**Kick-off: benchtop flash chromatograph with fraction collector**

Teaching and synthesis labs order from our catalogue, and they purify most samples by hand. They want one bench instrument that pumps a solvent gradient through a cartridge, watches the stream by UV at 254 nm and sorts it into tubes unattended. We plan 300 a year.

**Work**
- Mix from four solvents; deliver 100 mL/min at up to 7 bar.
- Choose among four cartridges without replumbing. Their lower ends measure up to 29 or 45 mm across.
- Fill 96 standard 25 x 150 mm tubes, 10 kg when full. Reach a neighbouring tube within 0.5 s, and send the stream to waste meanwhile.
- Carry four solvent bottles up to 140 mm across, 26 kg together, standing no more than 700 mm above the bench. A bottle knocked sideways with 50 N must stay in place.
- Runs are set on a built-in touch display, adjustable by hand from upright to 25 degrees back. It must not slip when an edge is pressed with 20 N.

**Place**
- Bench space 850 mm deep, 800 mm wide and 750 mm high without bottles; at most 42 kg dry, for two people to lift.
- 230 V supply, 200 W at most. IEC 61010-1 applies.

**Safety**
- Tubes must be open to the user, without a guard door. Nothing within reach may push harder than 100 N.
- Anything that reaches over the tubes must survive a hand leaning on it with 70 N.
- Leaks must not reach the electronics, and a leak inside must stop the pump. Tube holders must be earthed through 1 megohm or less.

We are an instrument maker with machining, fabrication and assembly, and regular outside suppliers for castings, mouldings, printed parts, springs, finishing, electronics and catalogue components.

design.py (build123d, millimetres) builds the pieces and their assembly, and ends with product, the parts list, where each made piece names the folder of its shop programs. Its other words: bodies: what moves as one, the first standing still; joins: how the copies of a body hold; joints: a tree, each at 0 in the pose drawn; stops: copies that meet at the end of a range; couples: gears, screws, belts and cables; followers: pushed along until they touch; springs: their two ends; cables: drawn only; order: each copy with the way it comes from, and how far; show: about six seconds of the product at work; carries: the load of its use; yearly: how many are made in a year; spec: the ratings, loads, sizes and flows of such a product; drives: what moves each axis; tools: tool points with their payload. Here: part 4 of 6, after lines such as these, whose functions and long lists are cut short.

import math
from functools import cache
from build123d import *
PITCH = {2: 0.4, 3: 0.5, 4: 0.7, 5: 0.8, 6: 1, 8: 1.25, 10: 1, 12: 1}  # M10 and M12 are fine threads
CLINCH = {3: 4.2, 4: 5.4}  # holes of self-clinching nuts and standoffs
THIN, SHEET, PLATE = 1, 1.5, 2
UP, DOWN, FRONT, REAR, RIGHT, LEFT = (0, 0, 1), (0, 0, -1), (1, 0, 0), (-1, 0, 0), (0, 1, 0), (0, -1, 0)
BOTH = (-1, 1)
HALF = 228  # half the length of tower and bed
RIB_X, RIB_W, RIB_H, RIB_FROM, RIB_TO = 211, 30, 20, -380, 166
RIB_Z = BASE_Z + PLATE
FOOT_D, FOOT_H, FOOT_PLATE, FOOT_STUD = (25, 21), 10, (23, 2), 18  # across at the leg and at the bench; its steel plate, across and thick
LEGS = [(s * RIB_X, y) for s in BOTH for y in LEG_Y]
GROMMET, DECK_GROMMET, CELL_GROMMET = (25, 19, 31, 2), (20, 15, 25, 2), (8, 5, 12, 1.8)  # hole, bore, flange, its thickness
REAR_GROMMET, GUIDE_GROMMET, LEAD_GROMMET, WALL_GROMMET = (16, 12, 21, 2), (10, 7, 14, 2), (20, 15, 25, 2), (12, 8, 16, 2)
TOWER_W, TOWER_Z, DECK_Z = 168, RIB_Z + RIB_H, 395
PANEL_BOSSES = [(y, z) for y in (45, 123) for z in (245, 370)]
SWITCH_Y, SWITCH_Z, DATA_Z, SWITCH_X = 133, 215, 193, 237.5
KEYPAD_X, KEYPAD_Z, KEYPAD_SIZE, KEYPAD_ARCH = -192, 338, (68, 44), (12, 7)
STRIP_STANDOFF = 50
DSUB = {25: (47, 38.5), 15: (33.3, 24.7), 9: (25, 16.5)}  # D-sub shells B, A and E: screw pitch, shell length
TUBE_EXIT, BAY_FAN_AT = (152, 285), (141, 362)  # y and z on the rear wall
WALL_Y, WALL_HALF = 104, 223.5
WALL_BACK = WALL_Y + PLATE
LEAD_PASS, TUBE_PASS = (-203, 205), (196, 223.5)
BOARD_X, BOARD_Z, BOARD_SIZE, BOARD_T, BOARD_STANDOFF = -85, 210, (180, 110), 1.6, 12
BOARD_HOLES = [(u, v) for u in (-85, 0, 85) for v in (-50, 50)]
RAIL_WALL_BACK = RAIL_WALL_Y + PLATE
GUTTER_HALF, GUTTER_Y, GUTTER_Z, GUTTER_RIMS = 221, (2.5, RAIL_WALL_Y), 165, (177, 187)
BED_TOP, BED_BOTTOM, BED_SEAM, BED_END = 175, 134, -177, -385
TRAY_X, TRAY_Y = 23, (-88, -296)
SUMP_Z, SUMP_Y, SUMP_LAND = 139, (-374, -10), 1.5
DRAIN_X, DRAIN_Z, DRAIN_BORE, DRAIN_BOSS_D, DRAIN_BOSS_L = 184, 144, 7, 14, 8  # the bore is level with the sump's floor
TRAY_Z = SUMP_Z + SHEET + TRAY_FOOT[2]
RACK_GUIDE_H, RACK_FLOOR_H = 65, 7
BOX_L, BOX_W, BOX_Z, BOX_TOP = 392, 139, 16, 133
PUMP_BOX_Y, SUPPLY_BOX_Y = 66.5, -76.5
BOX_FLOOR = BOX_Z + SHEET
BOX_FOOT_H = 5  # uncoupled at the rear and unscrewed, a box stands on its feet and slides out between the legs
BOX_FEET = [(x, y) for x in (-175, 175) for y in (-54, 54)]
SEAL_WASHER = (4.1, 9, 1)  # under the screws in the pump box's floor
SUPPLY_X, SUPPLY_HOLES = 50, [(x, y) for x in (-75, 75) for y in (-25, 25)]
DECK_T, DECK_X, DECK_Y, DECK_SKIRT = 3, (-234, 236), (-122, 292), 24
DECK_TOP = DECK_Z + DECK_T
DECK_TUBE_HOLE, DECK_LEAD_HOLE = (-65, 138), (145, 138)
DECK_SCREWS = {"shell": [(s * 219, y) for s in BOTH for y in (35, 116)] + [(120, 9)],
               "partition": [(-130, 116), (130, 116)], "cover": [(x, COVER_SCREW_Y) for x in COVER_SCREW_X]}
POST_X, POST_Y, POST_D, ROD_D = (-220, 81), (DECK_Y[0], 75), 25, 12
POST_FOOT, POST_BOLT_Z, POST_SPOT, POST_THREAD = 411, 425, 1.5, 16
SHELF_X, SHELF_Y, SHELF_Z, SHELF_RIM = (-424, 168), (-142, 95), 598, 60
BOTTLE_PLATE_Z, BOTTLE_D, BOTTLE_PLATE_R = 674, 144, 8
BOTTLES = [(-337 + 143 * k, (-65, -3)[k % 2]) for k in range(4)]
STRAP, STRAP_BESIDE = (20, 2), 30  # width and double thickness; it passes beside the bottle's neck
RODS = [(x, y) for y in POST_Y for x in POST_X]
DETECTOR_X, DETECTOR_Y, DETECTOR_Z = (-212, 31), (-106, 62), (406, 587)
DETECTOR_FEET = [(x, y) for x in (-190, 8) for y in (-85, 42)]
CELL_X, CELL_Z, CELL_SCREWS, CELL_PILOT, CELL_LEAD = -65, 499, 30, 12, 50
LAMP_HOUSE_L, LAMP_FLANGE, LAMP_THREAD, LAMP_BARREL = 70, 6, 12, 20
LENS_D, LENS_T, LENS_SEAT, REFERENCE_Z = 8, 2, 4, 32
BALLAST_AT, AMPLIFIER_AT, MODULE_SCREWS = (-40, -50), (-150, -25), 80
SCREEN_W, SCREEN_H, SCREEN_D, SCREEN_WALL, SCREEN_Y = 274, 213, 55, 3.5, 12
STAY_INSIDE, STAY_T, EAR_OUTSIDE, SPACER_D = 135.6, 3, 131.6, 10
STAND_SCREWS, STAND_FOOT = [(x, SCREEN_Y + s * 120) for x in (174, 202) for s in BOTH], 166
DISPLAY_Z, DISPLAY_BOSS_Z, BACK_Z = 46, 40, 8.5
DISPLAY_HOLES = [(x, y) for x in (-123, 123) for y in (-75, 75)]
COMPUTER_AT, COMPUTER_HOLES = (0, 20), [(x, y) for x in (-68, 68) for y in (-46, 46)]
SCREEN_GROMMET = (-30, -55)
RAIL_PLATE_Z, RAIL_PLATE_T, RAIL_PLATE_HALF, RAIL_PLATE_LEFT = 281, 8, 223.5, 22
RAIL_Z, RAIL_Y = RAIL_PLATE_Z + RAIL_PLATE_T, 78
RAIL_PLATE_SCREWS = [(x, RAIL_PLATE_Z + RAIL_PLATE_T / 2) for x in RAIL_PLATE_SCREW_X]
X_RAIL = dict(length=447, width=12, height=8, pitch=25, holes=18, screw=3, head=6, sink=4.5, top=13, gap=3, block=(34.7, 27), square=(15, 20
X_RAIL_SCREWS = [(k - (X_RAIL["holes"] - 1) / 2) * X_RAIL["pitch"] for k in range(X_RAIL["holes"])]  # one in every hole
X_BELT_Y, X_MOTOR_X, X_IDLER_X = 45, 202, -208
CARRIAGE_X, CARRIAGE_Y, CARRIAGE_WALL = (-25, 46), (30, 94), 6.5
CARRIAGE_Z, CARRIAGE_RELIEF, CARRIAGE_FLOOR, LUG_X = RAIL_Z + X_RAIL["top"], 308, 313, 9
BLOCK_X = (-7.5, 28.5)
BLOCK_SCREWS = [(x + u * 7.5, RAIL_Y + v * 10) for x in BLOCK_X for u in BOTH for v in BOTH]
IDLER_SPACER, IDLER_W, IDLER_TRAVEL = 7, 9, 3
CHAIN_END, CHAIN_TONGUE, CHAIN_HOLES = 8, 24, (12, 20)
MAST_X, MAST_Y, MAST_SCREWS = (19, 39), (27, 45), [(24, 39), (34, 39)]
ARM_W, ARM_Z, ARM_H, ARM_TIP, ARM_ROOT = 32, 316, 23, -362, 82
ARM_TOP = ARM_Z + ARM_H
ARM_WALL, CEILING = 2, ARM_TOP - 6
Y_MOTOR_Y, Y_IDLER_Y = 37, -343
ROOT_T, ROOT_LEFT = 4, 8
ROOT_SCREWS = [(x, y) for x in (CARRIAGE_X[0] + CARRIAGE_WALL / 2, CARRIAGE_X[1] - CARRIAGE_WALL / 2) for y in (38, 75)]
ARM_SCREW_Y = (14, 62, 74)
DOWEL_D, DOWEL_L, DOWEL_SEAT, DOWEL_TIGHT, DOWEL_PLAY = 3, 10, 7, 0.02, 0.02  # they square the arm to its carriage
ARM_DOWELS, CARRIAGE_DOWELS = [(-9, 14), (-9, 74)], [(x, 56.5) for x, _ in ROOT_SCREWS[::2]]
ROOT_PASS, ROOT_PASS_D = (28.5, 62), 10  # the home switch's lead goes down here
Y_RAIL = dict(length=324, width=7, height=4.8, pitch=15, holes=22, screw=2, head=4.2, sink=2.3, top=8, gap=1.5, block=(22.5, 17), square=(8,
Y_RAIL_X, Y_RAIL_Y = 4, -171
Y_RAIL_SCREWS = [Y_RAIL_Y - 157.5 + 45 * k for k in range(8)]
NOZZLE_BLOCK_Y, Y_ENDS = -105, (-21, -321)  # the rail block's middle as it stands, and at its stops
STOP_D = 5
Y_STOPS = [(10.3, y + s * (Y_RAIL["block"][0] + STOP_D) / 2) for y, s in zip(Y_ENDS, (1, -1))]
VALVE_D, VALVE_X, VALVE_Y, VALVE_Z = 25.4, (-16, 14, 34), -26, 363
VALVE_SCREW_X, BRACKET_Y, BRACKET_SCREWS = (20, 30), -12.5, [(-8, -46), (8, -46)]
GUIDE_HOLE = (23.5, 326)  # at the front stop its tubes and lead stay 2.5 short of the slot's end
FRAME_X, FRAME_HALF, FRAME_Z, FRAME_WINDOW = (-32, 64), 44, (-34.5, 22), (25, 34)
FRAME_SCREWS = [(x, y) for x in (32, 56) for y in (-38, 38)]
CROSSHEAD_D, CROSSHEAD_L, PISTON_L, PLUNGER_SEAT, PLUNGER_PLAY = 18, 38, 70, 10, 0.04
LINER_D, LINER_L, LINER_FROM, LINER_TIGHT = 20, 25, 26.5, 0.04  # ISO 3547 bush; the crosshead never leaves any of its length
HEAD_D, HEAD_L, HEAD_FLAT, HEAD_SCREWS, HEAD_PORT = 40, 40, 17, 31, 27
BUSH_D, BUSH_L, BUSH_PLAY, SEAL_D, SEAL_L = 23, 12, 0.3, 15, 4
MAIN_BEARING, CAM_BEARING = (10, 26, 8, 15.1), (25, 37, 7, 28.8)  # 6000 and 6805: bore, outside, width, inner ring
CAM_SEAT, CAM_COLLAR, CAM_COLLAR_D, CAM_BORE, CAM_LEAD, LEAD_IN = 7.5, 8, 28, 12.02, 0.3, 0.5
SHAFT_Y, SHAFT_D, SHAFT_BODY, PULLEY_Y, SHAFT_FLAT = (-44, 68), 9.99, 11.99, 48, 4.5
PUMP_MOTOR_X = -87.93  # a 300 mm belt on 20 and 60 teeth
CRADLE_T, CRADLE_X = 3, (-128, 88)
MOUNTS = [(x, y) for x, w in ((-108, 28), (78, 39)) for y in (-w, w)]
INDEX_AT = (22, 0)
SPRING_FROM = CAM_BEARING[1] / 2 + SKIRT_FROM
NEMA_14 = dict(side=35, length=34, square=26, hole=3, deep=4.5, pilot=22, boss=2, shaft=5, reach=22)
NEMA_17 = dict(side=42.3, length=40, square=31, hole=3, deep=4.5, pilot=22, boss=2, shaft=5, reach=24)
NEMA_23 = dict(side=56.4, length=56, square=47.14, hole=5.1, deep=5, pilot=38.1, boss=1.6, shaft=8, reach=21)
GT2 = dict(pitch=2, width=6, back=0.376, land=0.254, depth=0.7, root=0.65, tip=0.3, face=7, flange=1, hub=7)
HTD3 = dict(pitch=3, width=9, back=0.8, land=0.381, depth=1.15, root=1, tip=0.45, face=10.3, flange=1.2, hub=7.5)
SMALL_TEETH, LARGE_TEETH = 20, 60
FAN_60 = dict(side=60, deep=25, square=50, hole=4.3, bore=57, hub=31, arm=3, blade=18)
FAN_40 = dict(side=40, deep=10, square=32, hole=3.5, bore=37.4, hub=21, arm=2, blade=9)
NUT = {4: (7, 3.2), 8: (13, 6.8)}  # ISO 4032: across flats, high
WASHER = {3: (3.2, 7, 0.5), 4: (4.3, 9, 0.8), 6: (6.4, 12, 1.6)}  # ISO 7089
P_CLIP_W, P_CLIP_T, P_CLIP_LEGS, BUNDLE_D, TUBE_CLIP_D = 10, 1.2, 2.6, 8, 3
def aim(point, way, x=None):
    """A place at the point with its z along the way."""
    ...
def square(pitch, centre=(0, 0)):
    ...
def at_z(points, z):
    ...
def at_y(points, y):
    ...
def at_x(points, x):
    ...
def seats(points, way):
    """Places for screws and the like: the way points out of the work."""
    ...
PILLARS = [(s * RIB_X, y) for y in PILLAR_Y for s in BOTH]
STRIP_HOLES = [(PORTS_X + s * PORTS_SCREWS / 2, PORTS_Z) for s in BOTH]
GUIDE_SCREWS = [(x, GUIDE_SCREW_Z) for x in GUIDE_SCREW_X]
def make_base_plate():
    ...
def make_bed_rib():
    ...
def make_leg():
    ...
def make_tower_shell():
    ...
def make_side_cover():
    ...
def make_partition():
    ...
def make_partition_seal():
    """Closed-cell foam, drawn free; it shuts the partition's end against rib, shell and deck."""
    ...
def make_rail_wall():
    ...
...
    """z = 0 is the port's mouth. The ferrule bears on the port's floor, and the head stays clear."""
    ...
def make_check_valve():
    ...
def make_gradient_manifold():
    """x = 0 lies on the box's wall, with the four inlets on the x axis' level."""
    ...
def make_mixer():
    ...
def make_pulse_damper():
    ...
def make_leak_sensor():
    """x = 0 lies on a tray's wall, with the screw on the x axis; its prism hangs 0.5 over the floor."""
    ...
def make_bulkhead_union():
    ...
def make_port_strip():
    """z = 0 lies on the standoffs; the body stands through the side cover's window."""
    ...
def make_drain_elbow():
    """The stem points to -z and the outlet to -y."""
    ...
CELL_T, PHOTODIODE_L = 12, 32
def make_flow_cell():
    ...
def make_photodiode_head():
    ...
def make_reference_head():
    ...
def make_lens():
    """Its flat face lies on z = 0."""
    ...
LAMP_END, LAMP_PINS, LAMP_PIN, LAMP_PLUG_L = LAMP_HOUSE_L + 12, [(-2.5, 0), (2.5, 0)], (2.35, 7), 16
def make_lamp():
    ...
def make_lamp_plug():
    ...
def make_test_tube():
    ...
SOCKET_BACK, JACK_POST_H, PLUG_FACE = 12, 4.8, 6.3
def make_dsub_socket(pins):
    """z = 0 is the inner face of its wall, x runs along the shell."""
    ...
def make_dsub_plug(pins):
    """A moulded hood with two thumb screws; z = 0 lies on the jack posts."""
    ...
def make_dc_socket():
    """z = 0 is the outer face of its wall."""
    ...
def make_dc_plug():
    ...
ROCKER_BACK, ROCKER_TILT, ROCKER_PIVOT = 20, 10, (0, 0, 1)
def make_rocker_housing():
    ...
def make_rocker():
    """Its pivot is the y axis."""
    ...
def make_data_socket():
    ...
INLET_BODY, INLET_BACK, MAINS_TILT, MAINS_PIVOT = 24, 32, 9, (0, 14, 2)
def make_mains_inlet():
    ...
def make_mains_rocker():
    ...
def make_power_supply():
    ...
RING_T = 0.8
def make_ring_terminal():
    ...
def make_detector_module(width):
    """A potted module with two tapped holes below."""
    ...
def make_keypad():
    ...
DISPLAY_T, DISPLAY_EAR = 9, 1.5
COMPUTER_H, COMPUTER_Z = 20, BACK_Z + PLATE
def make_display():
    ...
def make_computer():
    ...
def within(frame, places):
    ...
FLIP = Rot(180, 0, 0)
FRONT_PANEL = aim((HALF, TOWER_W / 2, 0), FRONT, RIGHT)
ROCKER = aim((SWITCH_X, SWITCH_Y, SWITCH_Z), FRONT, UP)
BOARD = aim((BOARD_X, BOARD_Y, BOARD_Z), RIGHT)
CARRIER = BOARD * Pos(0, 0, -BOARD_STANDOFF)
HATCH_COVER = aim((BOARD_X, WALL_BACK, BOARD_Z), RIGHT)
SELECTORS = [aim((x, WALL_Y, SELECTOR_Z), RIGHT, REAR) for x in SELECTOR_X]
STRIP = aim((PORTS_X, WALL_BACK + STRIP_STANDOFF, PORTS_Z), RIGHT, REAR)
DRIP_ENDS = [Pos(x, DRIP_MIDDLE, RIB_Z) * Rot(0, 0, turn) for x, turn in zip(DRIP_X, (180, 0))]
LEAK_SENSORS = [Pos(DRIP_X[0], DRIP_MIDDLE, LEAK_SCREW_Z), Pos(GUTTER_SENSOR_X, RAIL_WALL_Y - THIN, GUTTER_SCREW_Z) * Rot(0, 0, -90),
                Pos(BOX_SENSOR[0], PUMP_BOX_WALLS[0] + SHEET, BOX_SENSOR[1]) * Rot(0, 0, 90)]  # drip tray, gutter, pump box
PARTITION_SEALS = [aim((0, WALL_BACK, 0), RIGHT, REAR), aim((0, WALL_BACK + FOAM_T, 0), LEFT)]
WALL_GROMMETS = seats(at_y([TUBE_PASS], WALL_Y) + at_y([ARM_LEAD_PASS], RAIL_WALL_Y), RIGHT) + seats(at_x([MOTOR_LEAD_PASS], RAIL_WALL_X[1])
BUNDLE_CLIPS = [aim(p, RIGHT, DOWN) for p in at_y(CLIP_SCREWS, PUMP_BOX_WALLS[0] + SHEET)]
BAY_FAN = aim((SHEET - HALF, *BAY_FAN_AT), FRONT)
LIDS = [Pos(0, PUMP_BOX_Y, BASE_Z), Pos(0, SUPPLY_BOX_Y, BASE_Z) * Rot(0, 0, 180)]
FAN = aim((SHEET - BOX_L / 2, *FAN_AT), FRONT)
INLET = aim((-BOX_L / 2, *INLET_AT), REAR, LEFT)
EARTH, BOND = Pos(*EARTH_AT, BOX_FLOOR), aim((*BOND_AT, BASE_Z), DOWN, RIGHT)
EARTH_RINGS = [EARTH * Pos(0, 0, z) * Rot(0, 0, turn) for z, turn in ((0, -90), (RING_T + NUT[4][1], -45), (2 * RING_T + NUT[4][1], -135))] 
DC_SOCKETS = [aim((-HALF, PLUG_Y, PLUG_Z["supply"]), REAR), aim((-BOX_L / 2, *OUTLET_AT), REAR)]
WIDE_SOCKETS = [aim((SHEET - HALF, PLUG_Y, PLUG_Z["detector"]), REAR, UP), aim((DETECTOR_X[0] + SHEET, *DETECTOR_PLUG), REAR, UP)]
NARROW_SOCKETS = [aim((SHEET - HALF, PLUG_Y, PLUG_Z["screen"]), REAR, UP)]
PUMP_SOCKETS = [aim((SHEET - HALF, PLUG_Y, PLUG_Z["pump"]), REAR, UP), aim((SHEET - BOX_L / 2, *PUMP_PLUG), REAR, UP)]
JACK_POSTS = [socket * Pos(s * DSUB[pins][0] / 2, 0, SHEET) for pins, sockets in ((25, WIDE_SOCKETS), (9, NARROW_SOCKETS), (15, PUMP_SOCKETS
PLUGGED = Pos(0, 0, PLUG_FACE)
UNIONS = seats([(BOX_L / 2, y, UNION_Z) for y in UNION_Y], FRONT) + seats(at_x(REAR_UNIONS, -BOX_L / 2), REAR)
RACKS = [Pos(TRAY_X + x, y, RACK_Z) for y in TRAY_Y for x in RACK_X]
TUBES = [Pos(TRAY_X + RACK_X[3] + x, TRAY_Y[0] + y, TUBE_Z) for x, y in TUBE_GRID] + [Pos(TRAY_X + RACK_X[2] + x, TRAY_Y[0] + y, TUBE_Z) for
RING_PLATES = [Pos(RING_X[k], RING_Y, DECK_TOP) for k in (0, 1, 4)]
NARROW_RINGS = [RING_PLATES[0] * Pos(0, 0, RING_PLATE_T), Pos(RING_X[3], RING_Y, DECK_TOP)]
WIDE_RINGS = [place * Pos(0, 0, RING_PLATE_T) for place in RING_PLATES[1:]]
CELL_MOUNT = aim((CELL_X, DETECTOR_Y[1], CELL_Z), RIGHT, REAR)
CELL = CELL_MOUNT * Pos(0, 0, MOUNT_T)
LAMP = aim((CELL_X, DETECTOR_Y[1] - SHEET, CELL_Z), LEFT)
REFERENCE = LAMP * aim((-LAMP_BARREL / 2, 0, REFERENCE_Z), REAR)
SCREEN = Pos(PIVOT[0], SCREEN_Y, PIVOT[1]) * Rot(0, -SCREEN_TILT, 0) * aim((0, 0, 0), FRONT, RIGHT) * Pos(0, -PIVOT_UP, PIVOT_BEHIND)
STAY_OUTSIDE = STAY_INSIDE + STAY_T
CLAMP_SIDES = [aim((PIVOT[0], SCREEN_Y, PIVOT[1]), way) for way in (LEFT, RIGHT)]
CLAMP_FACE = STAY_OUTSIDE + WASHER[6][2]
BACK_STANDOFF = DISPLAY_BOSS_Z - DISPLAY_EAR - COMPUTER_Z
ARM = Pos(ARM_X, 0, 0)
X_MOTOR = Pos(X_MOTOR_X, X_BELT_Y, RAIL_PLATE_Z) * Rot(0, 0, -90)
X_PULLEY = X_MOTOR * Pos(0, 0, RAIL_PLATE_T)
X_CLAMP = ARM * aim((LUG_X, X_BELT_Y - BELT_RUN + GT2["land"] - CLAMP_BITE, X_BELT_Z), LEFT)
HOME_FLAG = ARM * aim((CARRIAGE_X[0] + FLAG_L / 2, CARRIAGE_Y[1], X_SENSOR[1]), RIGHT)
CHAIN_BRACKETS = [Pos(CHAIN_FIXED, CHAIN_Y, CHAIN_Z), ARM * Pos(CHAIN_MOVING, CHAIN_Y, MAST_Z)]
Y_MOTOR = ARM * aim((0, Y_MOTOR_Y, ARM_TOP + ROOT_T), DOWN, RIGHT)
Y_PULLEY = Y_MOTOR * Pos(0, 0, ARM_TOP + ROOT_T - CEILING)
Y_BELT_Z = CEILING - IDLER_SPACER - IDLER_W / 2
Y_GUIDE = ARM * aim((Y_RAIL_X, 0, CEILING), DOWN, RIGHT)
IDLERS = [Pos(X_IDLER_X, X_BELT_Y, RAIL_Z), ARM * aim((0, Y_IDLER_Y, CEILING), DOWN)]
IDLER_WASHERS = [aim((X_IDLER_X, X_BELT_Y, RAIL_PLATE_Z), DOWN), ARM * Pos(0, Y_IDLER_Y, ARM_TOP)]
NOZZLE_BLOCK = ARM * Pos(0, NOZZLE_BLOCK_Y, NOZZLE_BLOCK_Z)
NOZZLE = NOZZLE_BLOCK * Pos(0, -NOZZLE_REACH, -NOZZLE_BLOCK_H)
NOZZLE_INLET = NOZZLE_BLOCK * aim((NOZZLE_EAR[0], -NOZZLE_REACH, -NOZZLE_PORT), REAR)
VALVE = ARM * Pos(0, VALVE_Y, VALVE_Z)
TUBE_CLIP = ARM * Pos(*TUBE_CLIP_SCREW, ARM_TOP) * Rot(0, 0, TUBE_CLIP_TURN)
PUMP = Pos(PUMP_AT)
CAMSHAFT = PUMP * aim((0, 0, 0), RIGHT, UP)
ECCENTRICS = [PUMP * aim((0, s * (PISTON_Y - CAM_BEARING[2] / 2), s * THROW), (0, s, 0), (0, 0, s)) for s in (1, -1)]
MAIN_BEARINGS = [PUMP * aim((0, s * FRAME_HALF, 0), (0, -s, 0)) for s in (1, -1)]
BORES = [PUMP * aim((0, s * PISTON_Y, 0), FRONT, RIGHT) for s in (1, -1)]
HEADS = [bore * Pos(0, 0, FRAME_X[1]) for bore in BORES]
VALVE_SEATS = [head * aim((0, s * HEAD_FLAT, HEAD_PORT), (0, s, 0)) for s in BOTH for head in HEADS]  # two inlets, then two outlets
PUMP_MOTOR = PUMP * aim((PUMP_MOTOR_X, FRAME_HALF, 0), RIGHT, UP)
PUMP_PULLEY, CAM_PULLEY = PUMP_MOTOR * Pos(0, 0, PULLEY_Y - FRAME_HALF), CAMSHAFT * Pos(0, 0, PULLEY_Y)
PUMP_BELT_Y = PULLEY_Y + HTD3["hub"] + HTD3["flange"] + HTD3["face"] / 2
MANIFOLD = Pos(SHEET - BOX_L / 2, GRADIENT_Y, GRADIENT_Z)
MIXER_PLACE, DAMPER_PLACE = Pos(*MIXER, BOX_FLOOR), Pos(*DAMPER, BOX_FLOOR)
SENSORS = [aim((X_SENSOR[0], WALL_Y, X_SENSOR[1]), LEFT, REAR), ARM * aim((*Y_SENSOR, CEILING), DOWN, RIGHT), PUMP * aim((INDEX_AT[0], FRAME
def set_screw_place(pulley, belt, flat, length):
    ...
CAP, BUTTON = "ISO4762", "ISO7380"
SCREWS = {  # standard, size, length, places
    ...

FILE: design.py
    "Lower mount screw": (BUTTON, 4, 6, seats(at_z(MOUNT_PLACES, BOX_Z - SEAL_WASHER[2]), DOWN)),
    "Upper mount screw": (BUTTON, 4, 6, within(PUMP, seats(at_z(MOUNTS, FRAME_Z[0]), UP))),
    "Frame screw": (CAP, 4, 12, within(PUMP, seats(at_z(FRAME_SCREWS, CRADLE_Z - WASHER[4][2]), DOWN))),
    "Pump motor screw": (CAP, 5, 16, within(PUMP_MOTOR, seats(at_z(square(NEMA_23["square"]), -NEMA_23["deep"]), DOWN))),
    "Head screw": (CAP, 4, 50, within(PUMP, seats(at_x(HEAD_HOLES, FRAME_X[1] + HEAD_L), FRONT))),
    "Sensor screw": (CAP, 2, 5, [place * Pos(0, 0, 2) for place in SENSORS]),
    "Rail plate screw": (CAP, 4, 12, seats(at_y(RAIL_PLATE_SCREWS, WALL_BACK + WASHER[4][2]), RIGHT)),
    "X rail screw": (CAP, 3, 10, seats([(x, RAIL_Y, RAIL_Z + X_RAIL["height"] - X_RAIL["sink"]) for x in X_RAIL_SCREWS], UP)),
    "X motor screw": (CAP, 3, 12, within(X_PULLEY, seats(at_z(square(NEMA_17["square"]), 0), UP))),
    "X idler screw": (CAP, 3, 16, [IDLER_WASHERS[0] * Pos(0, 0, WASHER[3][2])]),
    "Block screw": (CAP, 3, 10, within(ARM, seats(at_z(BLOCK_SCREWS, CARRIAGE_FLOOR - 4), UP))),
    "Clamp screw": (CAP, 2, 16, within(ARM, seats(at_y(CLAMP_HOLES, CARRIAGE_Y[0]), LEFT))),
    "Guide screw": (BUTTON, 3, 6, seats(at_y(GUIDE_SCREWS, RAIL_WALL_BACK), RIGHT)),
    "Mast screw": (BUTTON, 3, 6, within(ARM, seats(at_z(MAST_SCREWS, ARM_TOP + ROOT_T + PLATE), UP))),
    "Chain screw": (BUTTON, 3, 5, [place * Pos(x, 0, SHEET) for place in CHAIN_BRACKETS for x in CHAIN_HOLES]),
    "Root screw": (CAP, 3, 10, within(ARM, seats(at_z(ROOT_SCREWS, ARM_TOP + ROOT_T), UP))),
    "Arm screw": (CAP, 4, 10, within(ARM, seats([(0, y, ARM_TOP + ROOT_T) for y in ARM_SCREW_Y], UP))),
    "Y rail screw": (CAP, 2, 6, [Y_GUIDE * Pos(y, 0, Y_RAIL["height"] - Y_RAIL["sink"]) for y in Y_RAIL_SCREWS]),
    "Stop screw": (CAP, 2, 8, within(ARM, seats(at_z(Y_STOPS, CEILING - STOP_D), DOWN))),
    "Y idler screw": (BUTTON, 3, 12, [IDLER_WASHERS[1] * Pos(0, 0, WASHER[3][2])]),
    "Nozzle screw": (CAP, 2, 10, within(NOZZLE_BLOCK, seats(at_z(NOZZLE_SCREWS, -8), DOWN))),
    "Bracket screw": (BUTTON, 3, 6, within(ARM, seats(at_z(BRACKET_SCREWS, ARM_TOP + SHEET), UP))),
    "Valve screw": (BUTTON, 3, 6, within(ARM, seats([(x, BRACKET_Y + SHEET, VALVE_Z) for x in VALVE_SCREW_X], RIGHT))),
    "Deck screw": (BUTTON, 3, 8, seats(at_z([p for group in DECK_SCREWS.values() for p in group], DECK_TOP), UP)),
    "Stand screw": (BUTTON, 4, 8, seats(at_z(STAND_SCREWS, DECK_Z), DOWN)),
    "Post screw": (BUTTON, 6, 16, seats(at_z(RODS[2:], DECK_Z), DOWN)),
    "Post bolt": (BUTTON, 8, 20, seats([(x, DECK_Y[0] - POST_D / 2 + 2 * POST_SPOT, POST_BOLT_Z) for x in POST_X], LEFT)),
    "Bottle plate screw": (BUTTON, 4, 8, seats(at_z(RODS, BOTTLE_PLATE_Z + SHEET), UP)),
    "Detector foot screw": (BUTTON, 3, 16, seats(at_z(DETECTOR_FEET, DECK_Z), DOWN)),
    "Detector cover screw": (BUTTON, 3, 6, [aim(*screw) for screw in COVER_SCREWS]),
    "Cell mount screw": (BUTTON, 3, 8, seats(at_y(MOUNT_HOLES, DETECTOR_Y[1] + 3), RIGHT)),
    "Module screw": (BUTTON, 3, 6, seats(at_z(MODULE_HOLES, DETECTOR_Z[0]), DOWN)),
    "Lamp screw": (CAP, 4, 12, [LAMP * Pos(0, s * CELL_SCREWS / 2, LAMP_FLANGE) for s in BOTH]),
    "Cell screw": (CAP, 4, 20, [CELL * Pos(s * CELL_SCREWS / 2, 0, CELL_T) for s in BOTH]),
    "Screen back screw": (BUTTON, 3, 6, within(SCREEN, seats(at_z(DISPLAY_HOLES, BACK_Z), DOWN))),
    "Computer screw": (BUTTON, 3, 6, within(SCREEN * Pos(*COMPUTER_AT, 0), seats(at_z(COMPUTER_HOLES, BACK_Z), DOWN))),
}


def screws(name):
    standard, size, length, places = SCREWS[name]
    return [place * (make_cap_screw if standard == CAP else make_button_screw)(size, length) for place in places]


def behind(name, grip, first=0, last=None):
    """Where the nuts of these screws stand."""
    return [place * Pos(0, 0, -grip) * FLIP for place in SCREWS[name][3][first:last]]


SMALL_NUTS = {  # self-clinching, M3, by the piece that holds them
    "Base plate-1": behind("Lid screw", SHEET + PLATE),
    "Tower shell-1": behind("Deck screw", DECK_T + SHEET, 0, 5),
    "Partition-1": behind("Deck screw", DECK_T + PLATE, 5, 7) + behind("Hatch screw", 2 * PLATE),
    "Chain guide-1": behind("Guide screw", 2 * PLATE),
    "Rail wall-1": behind("Gutter screw", THIN + PLATE),
    "Side cover-1": behind("Deck screw", DECK_T + SHEET, 7) + behind("Cover screw", PLATE + SHEET),
    "Box lid-1": behind("Box screw", 2 * SHEET, 0, 5),
    "Box lid-2": behind("Box screw", 2 * SHEET, 5),
    "Detector chassis-1": behind("Detector foot screw", DETECTOR_Z[0] + SHEET - DECK_Z) + behind("Detector cover screw", 2 * SHEET) + behind("Cell mount screw", 3 + 2 * SHEET),
}
LARGE_NUTS = {  # M4
    "Tower shell-1": behind("Shell screw", PLATE + SHEET),
    "Partition-1": behind("Partition screw", 2 * PLATE),
    "Board carrier-1": behind("Carrier screw", 2 * PLATE),
    "Rail wall-1": behind("Wall foot screw", 2 * PLATE),
    "Base plate-1": behind("Rib screw", 2 * PLATE),
    "Screen stand-1": behind("Stand screw", DECK_T + STAY_T),
}


if __name__ == "__main__":
    rib, leg, pillar, tray, lid = make_bed_rib(), make_leg(), make_bed_pillar(), make_tray(), make_box_lid()
    rack, guide, floor, tube = make_rack_frame(), make_rack_guide(), make_rack_floor(), make_test_tube()
    pin = make_tray_pin()
    assembly = Compound(children=[
        make_base_plate(),  # Base plate-1
        *[Pos(s * RIB_X, 0, RIB_Z) * rib for s in BOTH],  # Bed rib
        *[aim((s * RIB_X, RIB_TO, RIB_Z + RIB_H / 2), RIGHT) * make_rib_plug() for s in BOTH],  # Rib plug
        *[Pos(x, y, FOOT_H) * leg for x, y in LEGS],  # Leg
        *[Pos(x, y, FOOT_H) * make_foot_stud() for x, y in LEGS],  # Foot stud
        *[Pos(x, y, FOOT_H) * make_foot_rubber() for x, y in LEGS],  # Foot
        make_tower_shell(),  # Tower shell-1
        make_side_cover(),  # Side cover-1
        make_partition(),  # Partition-1
        *[place * make_partition_seal() for place in PARTITION_SEALS],  # Partition seal
        make_rail_wall(),  # Rail wall-1
        make_gutter(),  # Gutter-1
        *[aim((x, 0, GUTTER_Z), FRONT) * make_gutter_end() for x in (-GUTTER_HALF - THIN, GUTTER_HALF)],  # Gutter end
        FRONT_PANEL * make_front_panel(),  # Front panel-1
        *[place * make_tapping_screw() for place in seats(at_x(PANEL_BOSSES, HALF - SHEET), REAR)],  # Panel screw
        ROCKER * make_rocker_housing(),  # Power switch-1
        ROCKER * Pos(ROCKER_PIVOT) * Rot(0, -ROCKER_TILT, 0) * make_rocker(),  # Rocker-1
        aim((SWITCH_X, SWITCH_Y, DATA_Z), FRONT) * make_data_socket(),  # Data socket-1
        aim((KEYPAD_X, TOWER_W, KEYPAD_Z), RIGHT, REAR) * make_keypad(),  # Keypad-1
        STRIP * make_port_strip(),  # Port strip-1
        *[place * make_strip_standoff() for place in seats(at_y(STRIP_HOLES, WALL_BACK), RIGHT)],  # Strip standoff
        make_drip_tray(),  # Drip tray-1
        *[place * make_drip_tray_end() for place in DRIP_ENDS],  # Drip tray end
        *[place * make_leak_sensor() for place in LEAK_SENSORS],  # Leak sensor
        BAY_FAN * make_fan_frame(FAN_40),  # Bay fan-1
        BAY_FAN * make_fan_rotor(FAN_40),  # Bay fan rotor-1
        *[BAY_FAN * Pos(x, y, FAN_40["deep"]) * make_lock_nut(3) for x, y in square(FAN_40["square"])],  # Bay fan nut
        *[aim((s * (HALF - SHEET), 60, 325), (s, 0, 0)) * make_rubber_foot(10, 3) for s in BOTH],  # Buffer
        SCREEN * Pos(*SCREEN_GROMMET, BACK_Z) * make_grommet(*GROMMET, PLATE),  # Grommet-1
        aim((LEAD_PASS[0], WALL_Y, LEAD_PASS[1]), RIGHT) * make_grommet(*LEAD_GROMMET, PLATE),  # Lead grommet-1
        *[place * make_grommet(*WALL_GROMMET, PLATE) for place in WALL_GROMMETS],  # Wall grommet
        aim((-HALF, *TUBE_EXIT), FRONT) * make_grommet(*REAR_GROMMET, SHEET),  # Rear grommet-1
        *[Pos(x, y, DECK_Z) * make_grommet(*DECK_GROMMET, DECK_T) for x, y in (DECK_TUBE_HOLE, DECK_LEAD_HOLE)],  # Deck grommet
        BOARD * make_controller_board(),  # Controller board-1
        make_board_carrier(),  # Board carrier-1
        HATCH_COVER * make_hatch_cover(),  # Hatch cover-1
        *[CARRIER * Pos(u, v, 0) * make_ring(3, CLINCH[3], BOARD_STANDOFF) for u, v in BOARD_HOLES],  # Board standoff
        *[place * make_selector_case() for place in SELECTORS],  # Selector
        *[place * make_selector_rotor() for place in SELECTORS],  # Selector rotor
        *[place * make_dsub_socket(25) for place in WIDE_SOCKETS],  # Wide socket
        *[place * make_dsub_socket(9) for place in NARROW_SOCKETS],  # Narrow socket
        *[place * make_dsub_socket(15) for place in PUMP_SOCKETS],  # Pump socket
        *[place * make_standoff(JACK_POST_H, 5, 4.75) for place in JACK_POSTS],  # Jack post
        *[place * PLUGGED * make_dsub_plug(25) for place in WIDE_SOCKETS],  # Wide plug
        *[place * PLUGGED * make_dsub_plug(9) for place in NARROW_SOCKETS],  # Narrow plug
        *[place * PLUGGED * make_dsub_plug(15) for place in PUMP_SOCKETS],  # Pump plug
        *[place * make_dc_socket() for place in DC_SOCKETS],  # Power socket
        *[place * Pos(0, 0, -SHEET) * FLIP * make_nut(16, 19, 3) for place in DC_SOCKETS],  # Socket nut
        *[place * make_dc_plug() for place in DC_SOCKETS],  # Power plug

        make_inner_bed(),  # Inner bed-1
        make_outer_bed(),  # Outer bed-1
        make_sump(),  # Sump-1
        aim((0, SUMP_Y[1] + SHEET, 0), LEFT) * make_sump_end(),  # Sump end-1
        aim((0, SUMP_Y[0], 0), LEFT) * make_drain_end(),  # Drain end-1
        *[Pos(x, y, TOWER_Z) * pillar for x, y in PILLARS],  # Bed pillar
        aim((DRAIN_X, BED_END + SHEET, DRAIN_Z), RIGHT) * make_drain_boss(),  # Drain boss-1
        aim((DRAIN_X, BED_END, DRAIN_Z), LEFT) * make_ring(10.2, 15, 1.5),  # Drain washer-1
        aim((DRAIN_X, BED_END - 1.5, DRAIN_Z), LEFT) * make_drain_elbow(),  # Drain elbow-1
        *[Pos(TRAY_X, y, TRAY_Z) * tray for y in TRAY_Y],  # Tray
        *[Pos(TRAY_X, y, TRAY_Z) * Pos(point) * pin for y in TRAY_Y for point in TRAY_PINS],  # Tray pin
        *[place * rack for place in RACKS],  # Rack frame
        *[place * Pos(0, 0, RACK_GUIDE_H) * guide for place in RACKS],  # Rack guide
        *[place * Pos(0, 0, RACK_FLOOR_H) * floor for place in RACKS],  # Rack floor
        *[place * tube for place in TUBES],  # Test tube

        make_pump_box(),  # Pump box-1
        make_pump_box_front(),  # Pump box front-1
        make_pump_box_rear(),  # Pump box rear-1
        *[place * make_ring(*SEAL_WASHER) for place in seats(at_z(FLOOR_SCREWS, BOX_Z), DOWN)],  # Sealing washer
        *[place * make_p_clip(BUNDLE_D) for place in BUNDLE_CLIPS],  # Bundle clip
        *[place * Pos(0, 0, P_CLIP_LEGS) * make_ring(*WASHER[4]) for place in BUNDLE_CLIPS],  # Clip washer
        *[place * Pos(0, 0, P_CLIP_LEGS + WASHER[4][2]) * make_lock_nut(4) for place in BUNDLE_CLIPS],  # Clip nut
        make_supply_box(),  # Supply box-1
        *[place * lid for place in LIDS],  # Box lid
        *[Pos(x, middle + y, BOX_Z) * make_rubber_foot(20, BOX_FOOT_H) for middle in (PUMP_BOX_Y, SUPPLY_BOX_Y) for x, y in BOX_FEET],  # Box foot
        Pos(SUPPLY_X, SUPPLY_BOX_Y, BOX_FLOOR) * make_power_supply(),  # Power supply-1
        INLET * make_mains_inlet(),  # Mains inlet-1
        INLET * Pos(MAINS_PIVOT) * Rot(0, -MAINS_TILT, 0) * make_mains_rocker(),  # Mains rocker-1
        EARTH * Pos(0, 0, -SHEET) * make_clinch_stud(15),  # Earth stud-1
        BOND * Pos(0, 0, -PLATE) * make_clinch_stud(12),  # Bonding stud-1
        *[place * make_ring_terminal() for place in EARTH_RINGS],  # Earth terminal
        EARTH * Pos(0, 0, RING_T) * make_nut(4, *NUT[4]),  # Earth nut-1
        *[place * Pos(0, 0, RING_T) * make_lock_nut(4) for place in EARTH_RINGS[2:]],  # Earth lock nut
        FAN * make_fan_frame(FAN_60),  # Fan-1
        FAN * make_fan_rotor(FAN_60),  # Fan rotor-1
        *[FAN * Pos(x, y, FAN_60["deep"]) * make_lock_nut(4) for x, y in square(FAN_60["square"])],  # Fan nut
        MANIFOLD * make_gradient_manifold(),  # Gradient valves-1
        MIXER_PLACE * make_mixer(),  # Mixer-1
        DAMPER_PLACE * make_pulse_damper(),  # Pulse damper-1
        *[place * make_bulkhead_union() for place in UNIONS],  # Union
        *[place * Pos(0, 0, -SHEET) * FLIP * make_nut(8, 13, 4) for place in UNIONS],  # Union nut

        PUMP * make_pump_cradle(),  # Pump cradle-1
        *[Pos(x, y, BOX_FLOOR) * make_mount_plate() for x, y in MOUNT_PLACES],  # Lower mount plate
        *[Pos(x, y, BOX_FLOOR) * make_mount_rubber() for x, y in MOUNT_PLACES],  # Mount rubber
        *[Pos(x, y, BOX_FLOOR + MOUNT_H) * FLIP * make_mount_plate() for x, y in MOUNT_PLACES],  # Upper mount plate
        PUMP * make_pump_frame(),  # Pump frame-1
        *[PUMP * place * make_ring(*WASHER[4]) for place in seats(at_z(FRAME_SCREWS, CRADLE_Z), DOWN)],  # Frame washer
        CAMSHAFT * make_camshaft(),  # Camshaft-1
        *[place * make_bearing_inner(MAIN_BEARING) for place in MAIN_BEARINGS],  # Main bearing inner
        *[place * make_bearing_outer(MAIN_BEARING) for place in MAIN_BEARINGS],  # Main bearing outer
        *[place * make_eccentric() for place in ECCENTRICS],  # Eccentric
        *[place * aim((-12, 0, -CAM_COLLAR / 2), FRONT) * make_ring(1.8, 3, 24) for place in ECCENTRICS],  # Spring pin
        *[place * make_bearing_inner(CAM_BEARING) for place in ECCENTRICS],  # Cam bearing inner
        *[place * make_bearing_outer(CAM_BEARING) for place in ECCENTRICS],  # Cam bearing outer
        *[place * Pos(0, 0, LINER_FROM) * make_ring(CROSSHEAD_D, LINER_D + LINER_TIGHT, LINER_L) for place in BORES],  # Crosshead liner
        *[place * Pos(0, 0, CAM_BEARING[1] / 2) * make_piston() for place in BORES],  # Piston
        *[place * Pos(0, 0, SPRING_FROM - PLUNGER_SEAT) * make_plunger() for place in BORES],  # Plunger
        *[place * Pos(0, 0, SPRING_FROM) * make_piston_spring() for place in BORES],  # Piston spring
        *[place * make_guide_bush() for place in HEADS],  # Guide bush
        *[place * Pos(0, 0, BUSH_L) * make_piston_seal() for place in HEADS],  # Piston seal
        *[place * make_pump_head() for place in HEADS],  # Pump head
        *[place * make_ring(10.2, 14, 1) for place in VALVE_SEATS],  # Valve washer
        *[place * Pos(0, 0, 1) * make_check_valve() for place in VALVE_SEATS[:2]],  # Inlet valve
        *[place * Pos(0, 0, 1) * make_check_valve() for place in VALVE_SEATS[2:]],  # Outlet valve
        PUMP_MOTOR * make_stepper_case(NEMA_23),  # Pump motor-1
        PUMP_MOTOR * make_stepper_shaft(NEMA_23),  # Pump motor shaft-1
        *[place * make_lock_nut(5) for place in behind("Pump motor screw", NEMA_23["deep"] + CRADLE_T)],  # Pump motor nut
        PUMP_PULLEY * make_pulley(HTD3, SMALL_TEETH, 23, 16, NEMA_23["shaft"], 3),  # Pump pulley-1
        CAM_PULLEY * make_pulley(HTD3, LARGE_TEETH, 61, 33, MAIN_BEARING[0], 5),  # Cam pulley-1
        CAM_PULLEY * aim((0, INDEX_AT[0], HTD3["hub"]), DOWN) * make_index_spot(),  # Index spot-1
        set_screw_place(PUMP_PULLEY, HTD3, NEMA_23["shaft"] / 2 - 0.5, 4) * make_set_screw(3, 4),  # Pump pulley screw-1
        set_screw_place(CAM_PULLEY, HTD3, SHAFT_FLAT, 10) * make_set_screw(5, 10),  # Cam pulley screw-1

        PUMP * aim((PUMP_MOTOR_X, PUMP_BELT_Y, 0), RIGHT) * make_belt(HTD3, (SMALL_TEETH, LARGE_TEETH), -PUMP_MOTOR_X),  # Pump belt-1
        *[place * make_optical_sensor() for place in SENSORS],  # Optical sensor

        Pos(0, 0, RAIL_PLATE_Z) * make_rail_plate(),  # Rail plate-1
        *[place * make_ring(*WASHER[4]) for place in seats(at_y(RAIL_PLATE_SCREWS, WALL_BACK), RIGHT)],  # Rail plate washer
        Pos(0, RAIL_Y, RAIL_Z) * make_rail(X_RAIL),  # X rail-1
        *[ARM * Pos(x, RAIL_Y, RAIL_Z) * make_rail_block(X_RAIL) for x in BLOCK_X],  # X block
        X_MOTOR * make_stepper_case(NEMA_17),  # X motor-1
        X_MOTOR * make_stepper_shaft(NEMA_17),  # X motor shaft-1
        *[place * make_pulley(GT2, SMALL_TEETH, 16, 16, 5, 3) for place in (X_PULLEY, Y_PULLEY)],  # Axis pulley
        *[set_screw_place(place, GT2, 2, 5) * make_set_screw(3, 5) for place in (X_PULLEY, Y_PULLEY)],  # Axis pulley screw
        *[place * make_idler_post() for place in IDLERS],  # Idler post
        *[place * make_idler_spacer() for place in IDLERS],  # Idler spacer
        *[place * Pos(0, 0, IDLER_SPACER) * make_ring(5, 7, IDLER_W) for place in IDLERS],  # Idler bearing
        *[place * Pos(0, 0, IDLER_SPACER) * make_idler_wheel() for place in IDLERS],  # Idler
        *[place * make_ring(*WASHER[3]) for place in IDLER_WASHERS],  # Idler washer
        Pos(X_IDLER_X, X_BELT_Y, X_BELT_Z) * make_belt(GT2, (SMALL_TEETH, SMALL_TEETH), X_MOTOR_X - X_IDLER_X),  # X belt-1
        ARM * make_arm_carriage(),  # Arm carriage-1
        HOME_FLAG * make_home_flag(),  # Home flag-1
        X_CLAMP * make_belt_clamp(),  # Belt clamp-1
        *[ARM * Pos(x, y, ARM_TOP + ROOT_T - DOWEL_L) * make_dowel() for x, y in ARM_DOWELS + CARRIAGE_DOWELS],  # Dowel
        make_chain_guide(),  # Chain guide-1
        ARM * make_chain_mast(),  # Chain mast-1
        *[place * make_chain_bracket() for place in CHAIN_BRACKETS],  # Chain bracket
        ARM * Pos(0, 0, ARM_TOP) * make_root_plate(),  # Root plate-1
        ARM * Pos(*ROOT_PASS, ARM_TOP + ROOT_T) * make_lead_bush(),  # Lead bush-1
        ARM * Pos(0, 0, ARM_Z) * make_arm(),  # Arm-1
        Y_MOTOR * make_stepper_case(NEMA_14),  # Y motor-1
        Y_MOTOR * make_stepper_shaft(NEMA_14),  # Y motor shaft-1
        *[Y_MOTOR * Pos(x, y, ROOT_T) * make_countersunk_screw() for x, y in square(NEMA_14["square"])],  # Y motor screw
        Y_GUIDE * Pos(Y_RAIL_Y, 0, 0) * make_rail(Y_RAIL),  # Y rail-1
        Y_GUIDE * Pos(NOZZLE_BLOCK_Y, 0, 0) * make_rail_block(Y_RAIL),  # Y block-1
        *[ARM * place * make_ring(2.2, STOP_D, STOP_D) for place in seats(at_z(Y_STOPS, CEILING), DOWN)],  # Stop sleeve
        ARM * aim((0, Y_IDLER_Y, Y_BELT_Z), UP, RIGHT) * make_belt(GT2, (SMALL_TEETH, SMALL_TEETH), Y_MOTOR_Y - Y_IDLER_Y),  # Y belt-1
        NOZZLE_BLOCK * make_nozzle_block(),  # Nozzle block-1
        NOZZLE * make_nozzle(),  # Nozzle-1
        NOZZLE_INLET * make_nozzle_fitting(),  # Nozzle fitting-1
        ARM * make_valve_bracket(),  # Valve bracket-1
        ARM * aim((GUIDE_HOLE[0], BRACKET_Y, GUIDE_HOLE[1]), RIGHT) * make_grommet(*GUIDE_GROMMET, SHEET),  # Guide grommet-1
        VALVE * make_valve_coil(),  # Valve coil-1
        VALVE * make_valve_head(),  # Valve head-1
        VALVE * aim((VALVE_X[2], 0, 0), FRONT) * make_valve_cap(),  # Valve cap-1
        TUBE_CLIP * make_p_clip(TUBE_CLIP_D),  # Tube clip-1

        make_deck(),  # Deck-1
        *[place * make_ring_plate() for place in RING_PLATES],  # Ring plate
        *[place * make_narrow_ring() for place in NARROW_RINGS],  # Narrow ring
        *[place * make_wide_ring() for place in WIDE_RINGS],  # Wide ring
        *[Pos(x, y, POST_FOOT) * make_thick_post() for x, y in RODS[:2]],  # Thick post
        *[aim((x, DECK_Y[0] + DECK_T, POST_BOLT_Z), RIGHT) * make_nut(8, *NUT[8]) for x in POST_X],  # Post nut
        *[Pos(x, y, DECK_TOP) * make_thin_post() for x, y in RODS[2:]],  # Thin post
        make_shelf(),  # Shelf-1
        *[aim((x, 0, SHELF_Z), FRONT) * make_shelf_end() for x in (SHELF_X[0], SHELF_X[1] - PLATE)],  # Shelf end
        *[Pos(x, y, SHELF_Z + PLATE) * make_shelf_rod() for x, y in RODS],  # Shelf rod
        Pos(0, 0, BOTTLE_PLATE_Z) * make_bottle_plate(),  # Bottle plate-1
        *[Pos(x + STRAP_BESIDE, 0, 0) * make_bottle_strap() for x, _ in BOTTLES],  # Bottle strap

        make_detector_chassis(),  # Detector chassis-1
        make_detector_cover(),  # Detector cover-1
        make_detector_side(),  # Detector side-1
        *[Pos(x, y, DECK_TOP) * make_detector_foot() for x, y in DETECTOR_FEET],  # Detector foot
        CELL_MOUNT * Pos(0, -CELL_LEAD, -SHEET) * make_grommet(*CELL_GROMMET, SHEET),  # Cell grommet-1
        CELL_MOUNT * make_cell_mount(),  # Cell mount-1
        CELL * make_flow_cell(),  # Flow cell-1
        CELL * Pos(0, 0, CELL_T) * make_photodiode_head(),  # Photodiode head-1
        LAMP * make_lamp_house(),  # Lamp house-1
        LAMP * make_lamp(),  # Lamp-1
        LAMP * Pos(0, 0, LAMP_END) * make_lamp_plug(),  # Lamp plug-1
        LAMP * aim((0, 0, LAMP_NOSE + LENS_SEAT), DOWN) * make_lens(),  # Lens-1
        REFERENCE * make_reference_head(),  # Reference head-1
        Pos(*BALLAST_AT, DETECTOR_Z[0] + SHEET) * make_detector_module(44),  # Lamp ballast-1
        Pos(*AMPLIFIER_AT, DETECTOR_Z[0] + SHEET) * make_detector_module(56),  # Amplifier-1

        Pos(0, SCREEN_Y, 0) * make_screen_stand(),  # Screen stand-1
        SCREEN * make_screen_housing(),  # Screen housing-1
        SCREEN * make_screen_back(),  # Screen back-1
        SCREEN * make_display(),  # Display-1
        SCREEN * Pos(*COMPUTER_AT, COMPUTER_Z) * make_computer(),  # Computer-1
        *[SCREEN * place * make_heat_set_insert() for place in seats(at_z(DISPLAY_HOLES, DISPLAY_BOSS_Z), DOWN)],  # Screen insert
        *[SCREEN * place * make_standoff(BACK_STANDOFF, 6) for place in seats(at_z(DISPLAY_HOLES, DISPLAY_BOSS_Z - DISPLAY_EAR), DOWN)],  # Screen standoff
        CLAMP_SIDES[0] * make_spacer_tube(),  # Spacer tube-1
        *[side * Pos(0, 0, EAR_OUTSIDE) * make_slot_bush() for side in CLAMP_SIDES],  # Slot bush
        *[side * Pos(0, 0, STAY_OUTSIDE) * make_ring(6.4, 18, WASHER[6][2]) for side in CLAMP_SIDES],  # Clamp washer
        CLAMP_SIDES[1] * Pos(0, 0, CLAMP_FACE + 7) * make_clamp_rod(),  # Clamp rod-1
        CLAMP_SIDES[1] * Pos(0, 0, CLAMP_FACE) * make_dome_nut(),  # Dome nut-1
        CLAMP_SIDES[0] * Pos(0, 0, CLAMP_FACE) * make_clamp_knob(),  # Clamp knob-1

        *[place * make_clinch_nut(3) for places in SMALL_NUTS.values() for place in places],  # Small clinch nut
        *[place * make_clinch_nut(4) for places in LARGE_NUTS.values() for place in places],  # Large clinch nut
        *[screw for screw in screws("Leg screw")],  # Leg screw
        *[screw for screw in screws("Bed screw")],  # Bed screw
        *[screw for screw in screws("Shell screw")],  # Shell screw
        *[screw for screw in screws("Partition screw")],  # Partition screw
        *[screw for screw in screws("Rib screw")],  # Rib screw
        *[screw for screw in screws("Wall foot screw")],  # Wall foot screw
        *[screw for screw in screws("Wall head screw")],  # Wall head screw
        *[screw for screw in screws("Gutter screw")],  # Gutter screw
        *[screw for screw in screws("Clip screw")],  # Clip screw
        *[screw for screw in screws("Tube clip screw")],  # Tube clip screw
        *[screw for screw in screws("Cover screw")],  # Cover screw
        *[screw for screw in screws("Strip screw")],  # Strip screw
        *[screw for screw in screws("Standoff screw")],  # Standoff screw
        *[screw for screw in screws("Board screw")],  # Board screw
        *[screw for screw in screws("Carrier screw")],  # Carrier screw
        *[screw for screw in screws("Hatch screw")],  # Hatch screw
        *[screw for screw in screws("Drip tray screw")],  # Drip tray screw
        *[screw for screw in screws("Leak sensor screw")],  # Leak sensor screw
        *[screw for screw in screws("Bay fan screw")],  # Bay fan screw
        *[screw for screw in screws("Selector screw")],  # Selector screw
        *[screw for screw in screws("Lid screw")],  # Lid screw
        *[screw for screw in screws("Box screw")],  # Box screw
        *[screw for screw in screws("Supply screw")],  # Supply screw
        *[screw for screw in screws("Fan screw")],  # Fan screw
        *[screw for screw in screws("Manifold screw")],  # Manifold screw
        *[screw for screw in screws("Mixer screw")],  # Mixer screw
        *[screw for screw in screws("Damper screw")],  # Damper screw
        *[screw for screw in screws("Lower mount screw")],  # Lower mount screw
        *[screw for screw in screws("Upper mount screw")],  # Upper mount screw
        *[screw for screw in screws("Frame screw")],  # Frame screw
        *[screw for screw in screws("Pump motor screw")],  # Pump motor screw
        *[screw for screw in screws("Head screw")],  # Head screw
        *[screw for screw in screws("Sensor screw")],  # Sensor screw
        *[screw for screw in screws("Rail plate screw")],  # Rail plate screw
        *[screw for screw in screws("X rail screw")],  # X rail screw
        *[screw for screw in screws("X motor screw")],  # X motor screw
        *[screw for screw in screws("X idler screw")],  # X idler screw
        *[screw for screw in screws("Block screw")],  # Block screw
        *[screw for screw in screws("Clamp screw")],  # Clamp screw
        *[screw for screw in screws("Guide screw")],  # Guide screw
        *[screw for screw in screws("Mast screw")],  # Mast screw
        *[screw for screw in screws("Chain screw")],  # Chain screw
        *[screw for screw in screws("Root screw")],  # Root screw
        *[screw for screw in screws("Arm screw")],  # Arm screw
        *[screw for screw in screws("Y rail screw")],  # Y rail screw
        *[screw for screw in screws("Stop screw")],  # Stop screw
        *[screw for screw in screws("Y idler screw")],  # Y idler screw
        *[screw for screw in screws("Nozzle screw")],  # Nozzle screw
        *[screw for screw in screws("Bracket screw")],  # Bracket screw
        *[screw for screw in screws("Valve screw")],  # Valve screw
        *[screw for screw in screws("Deck screw")],  # Deck screw
        *[screw for screw in screws("Stand screw")],  # Stand screw
        *[screw for screw in screws("Post screw")],  # Post screw
        *[screw for screw in screws("Post bolt")],  # Post bolt
        *[screw for screw in screws("Bottle plate screw")],  # Bottle plate screw
        *[screw for screw in screws("Detector foot screw")],  # Detector foot screw
        *[screw for screw in screws("Detector cover screw")],  # Detector cover screw
        *[screw for screw in screws("Cell mount screw")],  # Cell mount screw
        *[screw for screw in screws("Module screw")],  # Module screw
        *[screw for screw in screws("Lamp screw")],  # Lamp screw
        *[screw for screw in screws("Cell screw")],  # Cell screw
        *[screw for screw in screws("Screen back screw")],  # Screen back screw
        *[screw for screw in screws("Computer screw")],  # Computer screw
    ])


# ---------------------------------------------------------------- pieces

BLUE, BLUE_ABS, WHITE, BLACK, BEIGE = "#0b63c4 paint", "#0b63c4 plastic", "#e6e4e1 paint", "#161618 paint", "#c9bfa6 plastic"
STEEL, SHEET_AL, BAR_AL, INOX, ACETAL = "steel DC01", "aluminium 5052-H32", "aluminium 6061-T6", "stainless steel 304", "acetal (POM)"
BRIGHT, DARK_PLASTIC, ANODISED = "stainless steel", "black plastic", "black anodised"


def thread(male, d, start, end, pitch=None):
    return {"male": male, "d": d, "pitch": pitch or PITCH[d], "from": list(start), "to": list(end)}


def tapped(d, points, way, depth):
    return [thread(False, d, p, tuple(Vector(p) + Vector(way) * depth)) for p in points]


def standoff_threads(length, stud):
    return [thread(True, 3, (0, 0, 0), (0, 0, -stud)), thread(False, 3, (0, 0, length), (0, 0, max(length - 6, 0.8)))]


def bought(name, material, finish, grams, threads=None, **words):
    return {"bought": name, "material": material, "finish": finish, "grams": grams, **({"threads": threads} if threads else {}), **words}


def stepper(name, title, motor, grams, shaft_grams):
    holes = tapped(3, at_z(square(motor["square"]), 0), DOWN, motor["deep"]) if motor["hole"] < 5 else None
    return {name: bought(title, "steel", "dark grey paint", grams - shaft_grams, holes), name + " shaft": bought(title, "steel", "steel", shaft_grams)}


def pulley(title, belt, grams, bore, hub, screw):
    return bought(title, "aluminium", "aluminium", grams, tapped(screw, [(hub / 2, 0, belt["hub"] / 2)], REAR, (hub - bore) / 2))


def rail_pair(axis, title, rail, grams):
    holes = tapped(rail["screw"], at_z(block_holes(rail), rail["top"]), DOWN, rail["deep"])
    return {axis + " rail": bought(title, "stainless steel", BRIGHT, grams[0]), axis + " block": bought(title, "stainless steel", BRIGHT, grams[1], holes)}


def dsub_pair(name, pins, ways, finish, grams):
    posts = [(s * DSUB[pins][0] / 2, 0, 0) for s in BOTH]
    return {name + " socket": bought(f"D-sub panel socket, {ways}, with clinch nuts", "steel and PBT", "zinc steel", grams[0], tapped(3, posts, DOWN, 4)),
            name + " plug": bought(f"moulded D-sub plug, {ways}, with thumb screws", "PVC and steel", finish, grams[1], [thread(True, 3, p, (p[0], 0, -3.5)) for p in posts])}


MADE = {
    "Base plate": (STEEL, BLUE), "Bed rib": ("mild steel S235", BLUE), "Leg": (BAR_AL, "aluminium"), "Tower shell": (STEEL, BLUE), "Side cover": (STEEL, BLUE),
    "Partition": (STEEL, BLACK), "Board carrier": (STEEL, "zinc steel"), "Front panel": ("ABS", BLUE_ABS), "Controller board": ("FR4", "green plastic"),
    "Hatch cover": (STEEL, "zinc steel"), "Drip tray": (INOX, BRIGHT), "Drip tray end": (INOX, BRIGHT),
    "Inner bed": (SHEET_AL, BLUE), "Outer bed": (SHEET_AL, BLUE), "Sump": (SHEET_AL, BLUE), "Sump end": (SHEET_AL, BLUE), "Drain end": (SHEET_AL, BLUE),
    "Bed pillar": (BAR_AL, BLUE), "Drain boss": (BAR_AL, BLUE),
    "Tray": (INOX, BRIGHT), "Rack frame": (INOX, BRIGHT), "Rack guide": (INOX, BRIGHT), "Rack floor": (INOX, BRIGHT),
    "Pump box": (SHEET_AL, WHITE), "Supply box": (SHEET_AL, WHITE), "Box lid": (STEEL, "zinc steel"),
    "Pump cradle": ("mild steel S235", "zinc steel"), "Pump frame": (BAR_AL, "aluminium"), "Camshaft": ("steel C45", "steel"), "Eccentric": ("steel C45", "steel"),
    "Piston": ("stainless steel 420", BRIGHT), "Piston spring": ("spring steel", "steel"), "Guide bush": ("PTFE", "white plastic"), "Pump head": ("stainless steel 316", BRIGHT),
    "Rail plate": (BAR_AL, ANODISED), "Idler post": ("stainless steel 303", BRIGHT), "Idler spacer": ("stainless steel 303", BRIGHT), "Arm carriage": (BAR_AL, ANODISED), "Root plate": (BAR_AL, ANODISED),
    "Arm": (BAR_AL, "#3a2f33 paint"), "Nozzle block": ("stainless steel 316", BRIGHT), "Nozzle": ("stainless steel 316", BRIGHT), "Belt clamp": (BAR_AL, "aluminium"), "Valve bracket": (STEEL, BLACK),
    "Chain guide": (STEEL, "zinc steel"), "Chain mast": (STEEL, BLACK),
    "Deck": (SHEET_AL, WHITE), "Ring plate": (ACETAL, DARK_PLASTIC), "Narrow ring": (ACETAL, DARK_PLASTIC), "Wide ring": (ACETAL, DARK_PLASTIC),
    "Thick post": (BAR_AL, "aluminium"), "Thin post": ("stainless steel 303", BRIGHT), "Shelf": (SHEET_AL, WHITE), "Shelf end": (SHEET_AL, WHITE),
    "Shelf rod": ("stainless steel 303", BRIGHT), "Bottle plate": (SHEET_AL, "aluminium"),
    "Detector chassis": (STEEL, BLUE), "Detector cover": (SHEET_AL, BLUE), "Detector side": (SHEET_AL, BLUE), "Detector foot": (ACETAL, DARK_PLASTIC), "Cell mount": (BAR_AL, "aluminium"), "Lamp house": (BAR_AL, "aluminium"),
    "Screen stand": ("mild steel S235", BLUE), "Screen housing": ("ABS", BLUE_ABS), "Screen back": (SHEET_AL, BLACK), "Spacer tube": (INOX, BRIGHT), "Slot bush": ("phenolic laminate", DARK_PLASTIC),
    "Rail wall": (STEEL, BLACK), "Gutter": (INOX, BRIGHT), "Gutter end": (INOX, BRIGHT), "Partition seal": ("foam", "black rubber"), "Pump box front": (SHEET_AL, WHITE), "Pump box rear": (SHEET_AL, WHITE),
}
PLANNED_THREADS = {
    "Shelf rod": [thread(True, 6, (0, 0, -2), (0, 0, -ROD_STUD))] + tapped(4, [(0, 0, ROD_L)], DOWN, 9),
    "Thick post": tapped(6, [(0, 0, SHELF_Z - POST_FOOT)], DOWN, POST_THREAD),
    "Thin post": tapped(6, [(0, 0, SHELF_Z - DECK_TOP)], DOWN, POST_THREAD) + tapped(6, [(0, 0, 0)], UP, POST_THREAD),
}
FOOT, MOUNT, FAN_NAME = "rubber foot with stud 25 x 10, 70 shore A, M6 x 18, 50 kg", "rubber buffer mount 15 x 15 M4, two tapped holes", "axial fan with brushless motor, 60 x 60 x 25, 24 V 2 W"
BAY_FAN_NAME = "axial fan with brushless motor, 40 x 40 x 10, 24 V 1.2 W, 11 m3/h"
SWITCH, IDLER = "sealed snap-in rocker switch 21 x 15, IP67, gold contacts, 30 V 0.1 A", "idler pulley GT2, 20 teeth, on two ball bearings, bore 5"
MAINS = "IEC appliance inlet with switch and fuse, C14, 10 A, snap-in, 1.5 mm"
SELECTOR, DIVERTER = "four-way selector valve with geared stepper motor 24 V and position sensor, PTFE on ceramic", "three-way solenoid valve 24 V 3 W, PTFE and PEEK"
BOUGHT = {
    **{name: {"bought": f"{standard} M{size}x{length}", "finish": "blackened steel" if name == "Post bolt" else BRIGHT} for name, (standard, size, length, _) in SCREWS.items()},
    **{name: {"bought": size} for name, size in {
        "Panel screw": "TAPPING 2.9x9.5", "Y motor screw": "ISO10642 M3x8", "Earth nut": "ISO4032 M4", "Earth lock nut": "ISO10511 M4", "Fan nut": "ISO10511 M4", "Bay fan nut": "ISO10511 M3", "Pump motor nut": "ISO7040 M5",
        "Small clinch nut": "CLINCH M3", "Large clinch nut": "CLINCH M4", "Board standoff": f"STANDOFF M3x{BOARD_STANDOFF}", "Earth stud": "STUD M4x15", "Bonding stud": "STUD M4x12", "Post nut": "ISO4032 M8", "Union nut": "ISO4035 M8x1",
        "Dome nut": "DIN1587 M6", "Clamp rod": f"ROD M6x{CLAMP_ROD_L}", "Frame washer": "ISO7089 M4", "Rail plate washer": "ISO7089 M4", "Clip washer": "ISO7089 M4", "Clip nut": "ISO10511 M4",
        "Idler washer": "ISO7089 M3", "Dowel": f"ISO2338 {DOWEL_D}x{DOWEL_L}", "Screen insert": "INSERT M3x5",
        "Pump pulley screw": "ISO4026 M3x4", "Cam pulley screw": "ISO4026 M5x10", "Axis pulley screw": "ISO4026 M3x5", "Box foot": f"FOOT 20x{BOX_FOOT_H}", "Buffer": "FOOT 10x3",
        "Main bearing inner": "BEARING 6000", "Main bearing outer": "BEARING 6000", "Cam bearing inner": "BEARING 6805", "Cam bearing outer": "BEARING 6805"}.items()},
    "Rib plug": bought("end plug for tube 30 x 20 x 2, flat head", "polyethylene", BLUE_ABS, 2),
    "Foot stud": bought(FOOT, "zinc steel", "zinc steel", 9.9, [thread(True, 6, (0, 0, 0), (0, 0, FOOT_STUD))]),
    "Foot": bought(FOOT, "rubber", "black rubber", 4),
    "Power switch": bought(SWITCH, "pa66", DARK_PLASTIC, 3),
    "Rocker": bought(SWITCH, "pa66", DARK_PLASTIC, 1),
    "Data socket": bought("snap-in USB panel socket, type A", "pa66", DARK_PLASTIC, 5),
    "Keypad": bought("self-adhesive membrane keypad, two keys", "polyester", "#e8e6dc plastic", 5),
    "Port strip": bought("bulkhead strip with eight 1/4-28 unions, PEEK", "PEEK", "#d9d4c4 plastic", 26),
    "Strip standoff": bought("hexagon standoff M3 x 50, female-female, 5.5 across flats, brass", "brass", "brass", 10.4, tapped(3, [(0, 0, 0)], UP, 8) + tapped(3, [(0, 0, STRIP_STANDOFF)], DOWN, 8)),
    "Leak sensor": bought("optical leak sensor 5 V, open collector, sealed in PFA", "PFA", "white plastic", 4, tapped(3, [(0, 0, 0)], FRONT, 7)),
    "Bay fan": bought(BAY_FAN_NAME, "pbt, glass-filled", DARK_PLASTIC, 9.9),
    "Bay fan rotor": bought(BAY_FAN_NAME, "pbt, glass-filled, on a steel ring magnet", "dark grey plastic", 6.8),
    "Grommet": bought("rubber grommet for a 25 mm hole, 25 x 19, 2 mm panel", "rubber", "black rubber", 3, flexible=True),
    "Lead grommet": bought("rubber grommet for a 20 mm hole, 20 x 15, 2 mm panel", "rubber", "black rubber", 1.9, flexible=True),
    "Wall grommet": bought("rubber grommet for a 12 mm hole, 12 x 8, 2 mm panel", "rubber", "black rubber", 0.9, flexible=True),
    "Bundle clip": bought(f"nylon P-clip {BUNDLE_D} mm, 10 wide, M4, black", "pa6", DARK_PLASTIC, 0.75, flexible=True),
    "Tube clip": bought(f"nylon P-clip {TUBE_CLIP_D} mm, 10 wide, M4, black", "pa6", DARK_PLASTIC, 0.5, flexible=True),
    "Sealing washer": bought("flat PTFE washer 4.1 x 9 x 1", "PTFE", "white plastic", 0.11),
    "Rear grommet": bought("rubber grommet for a 16 mm hole, 16 x 12, 1.5 mm panel", "rubber", "black rubber", 1.3, flexible=True),
    "Lead bush": bought("flanged plain bush 8 x 10 x 5.5, flange 15, plastic", "pa66, filled", DARK_PLASTIC, 0.35),
    "Guide grommet": bought("rubber grommet for a 10 mm hole, 10 x 7, 1.5 mm panel", "rubber", "black rubber", 0.6, flexible=True),
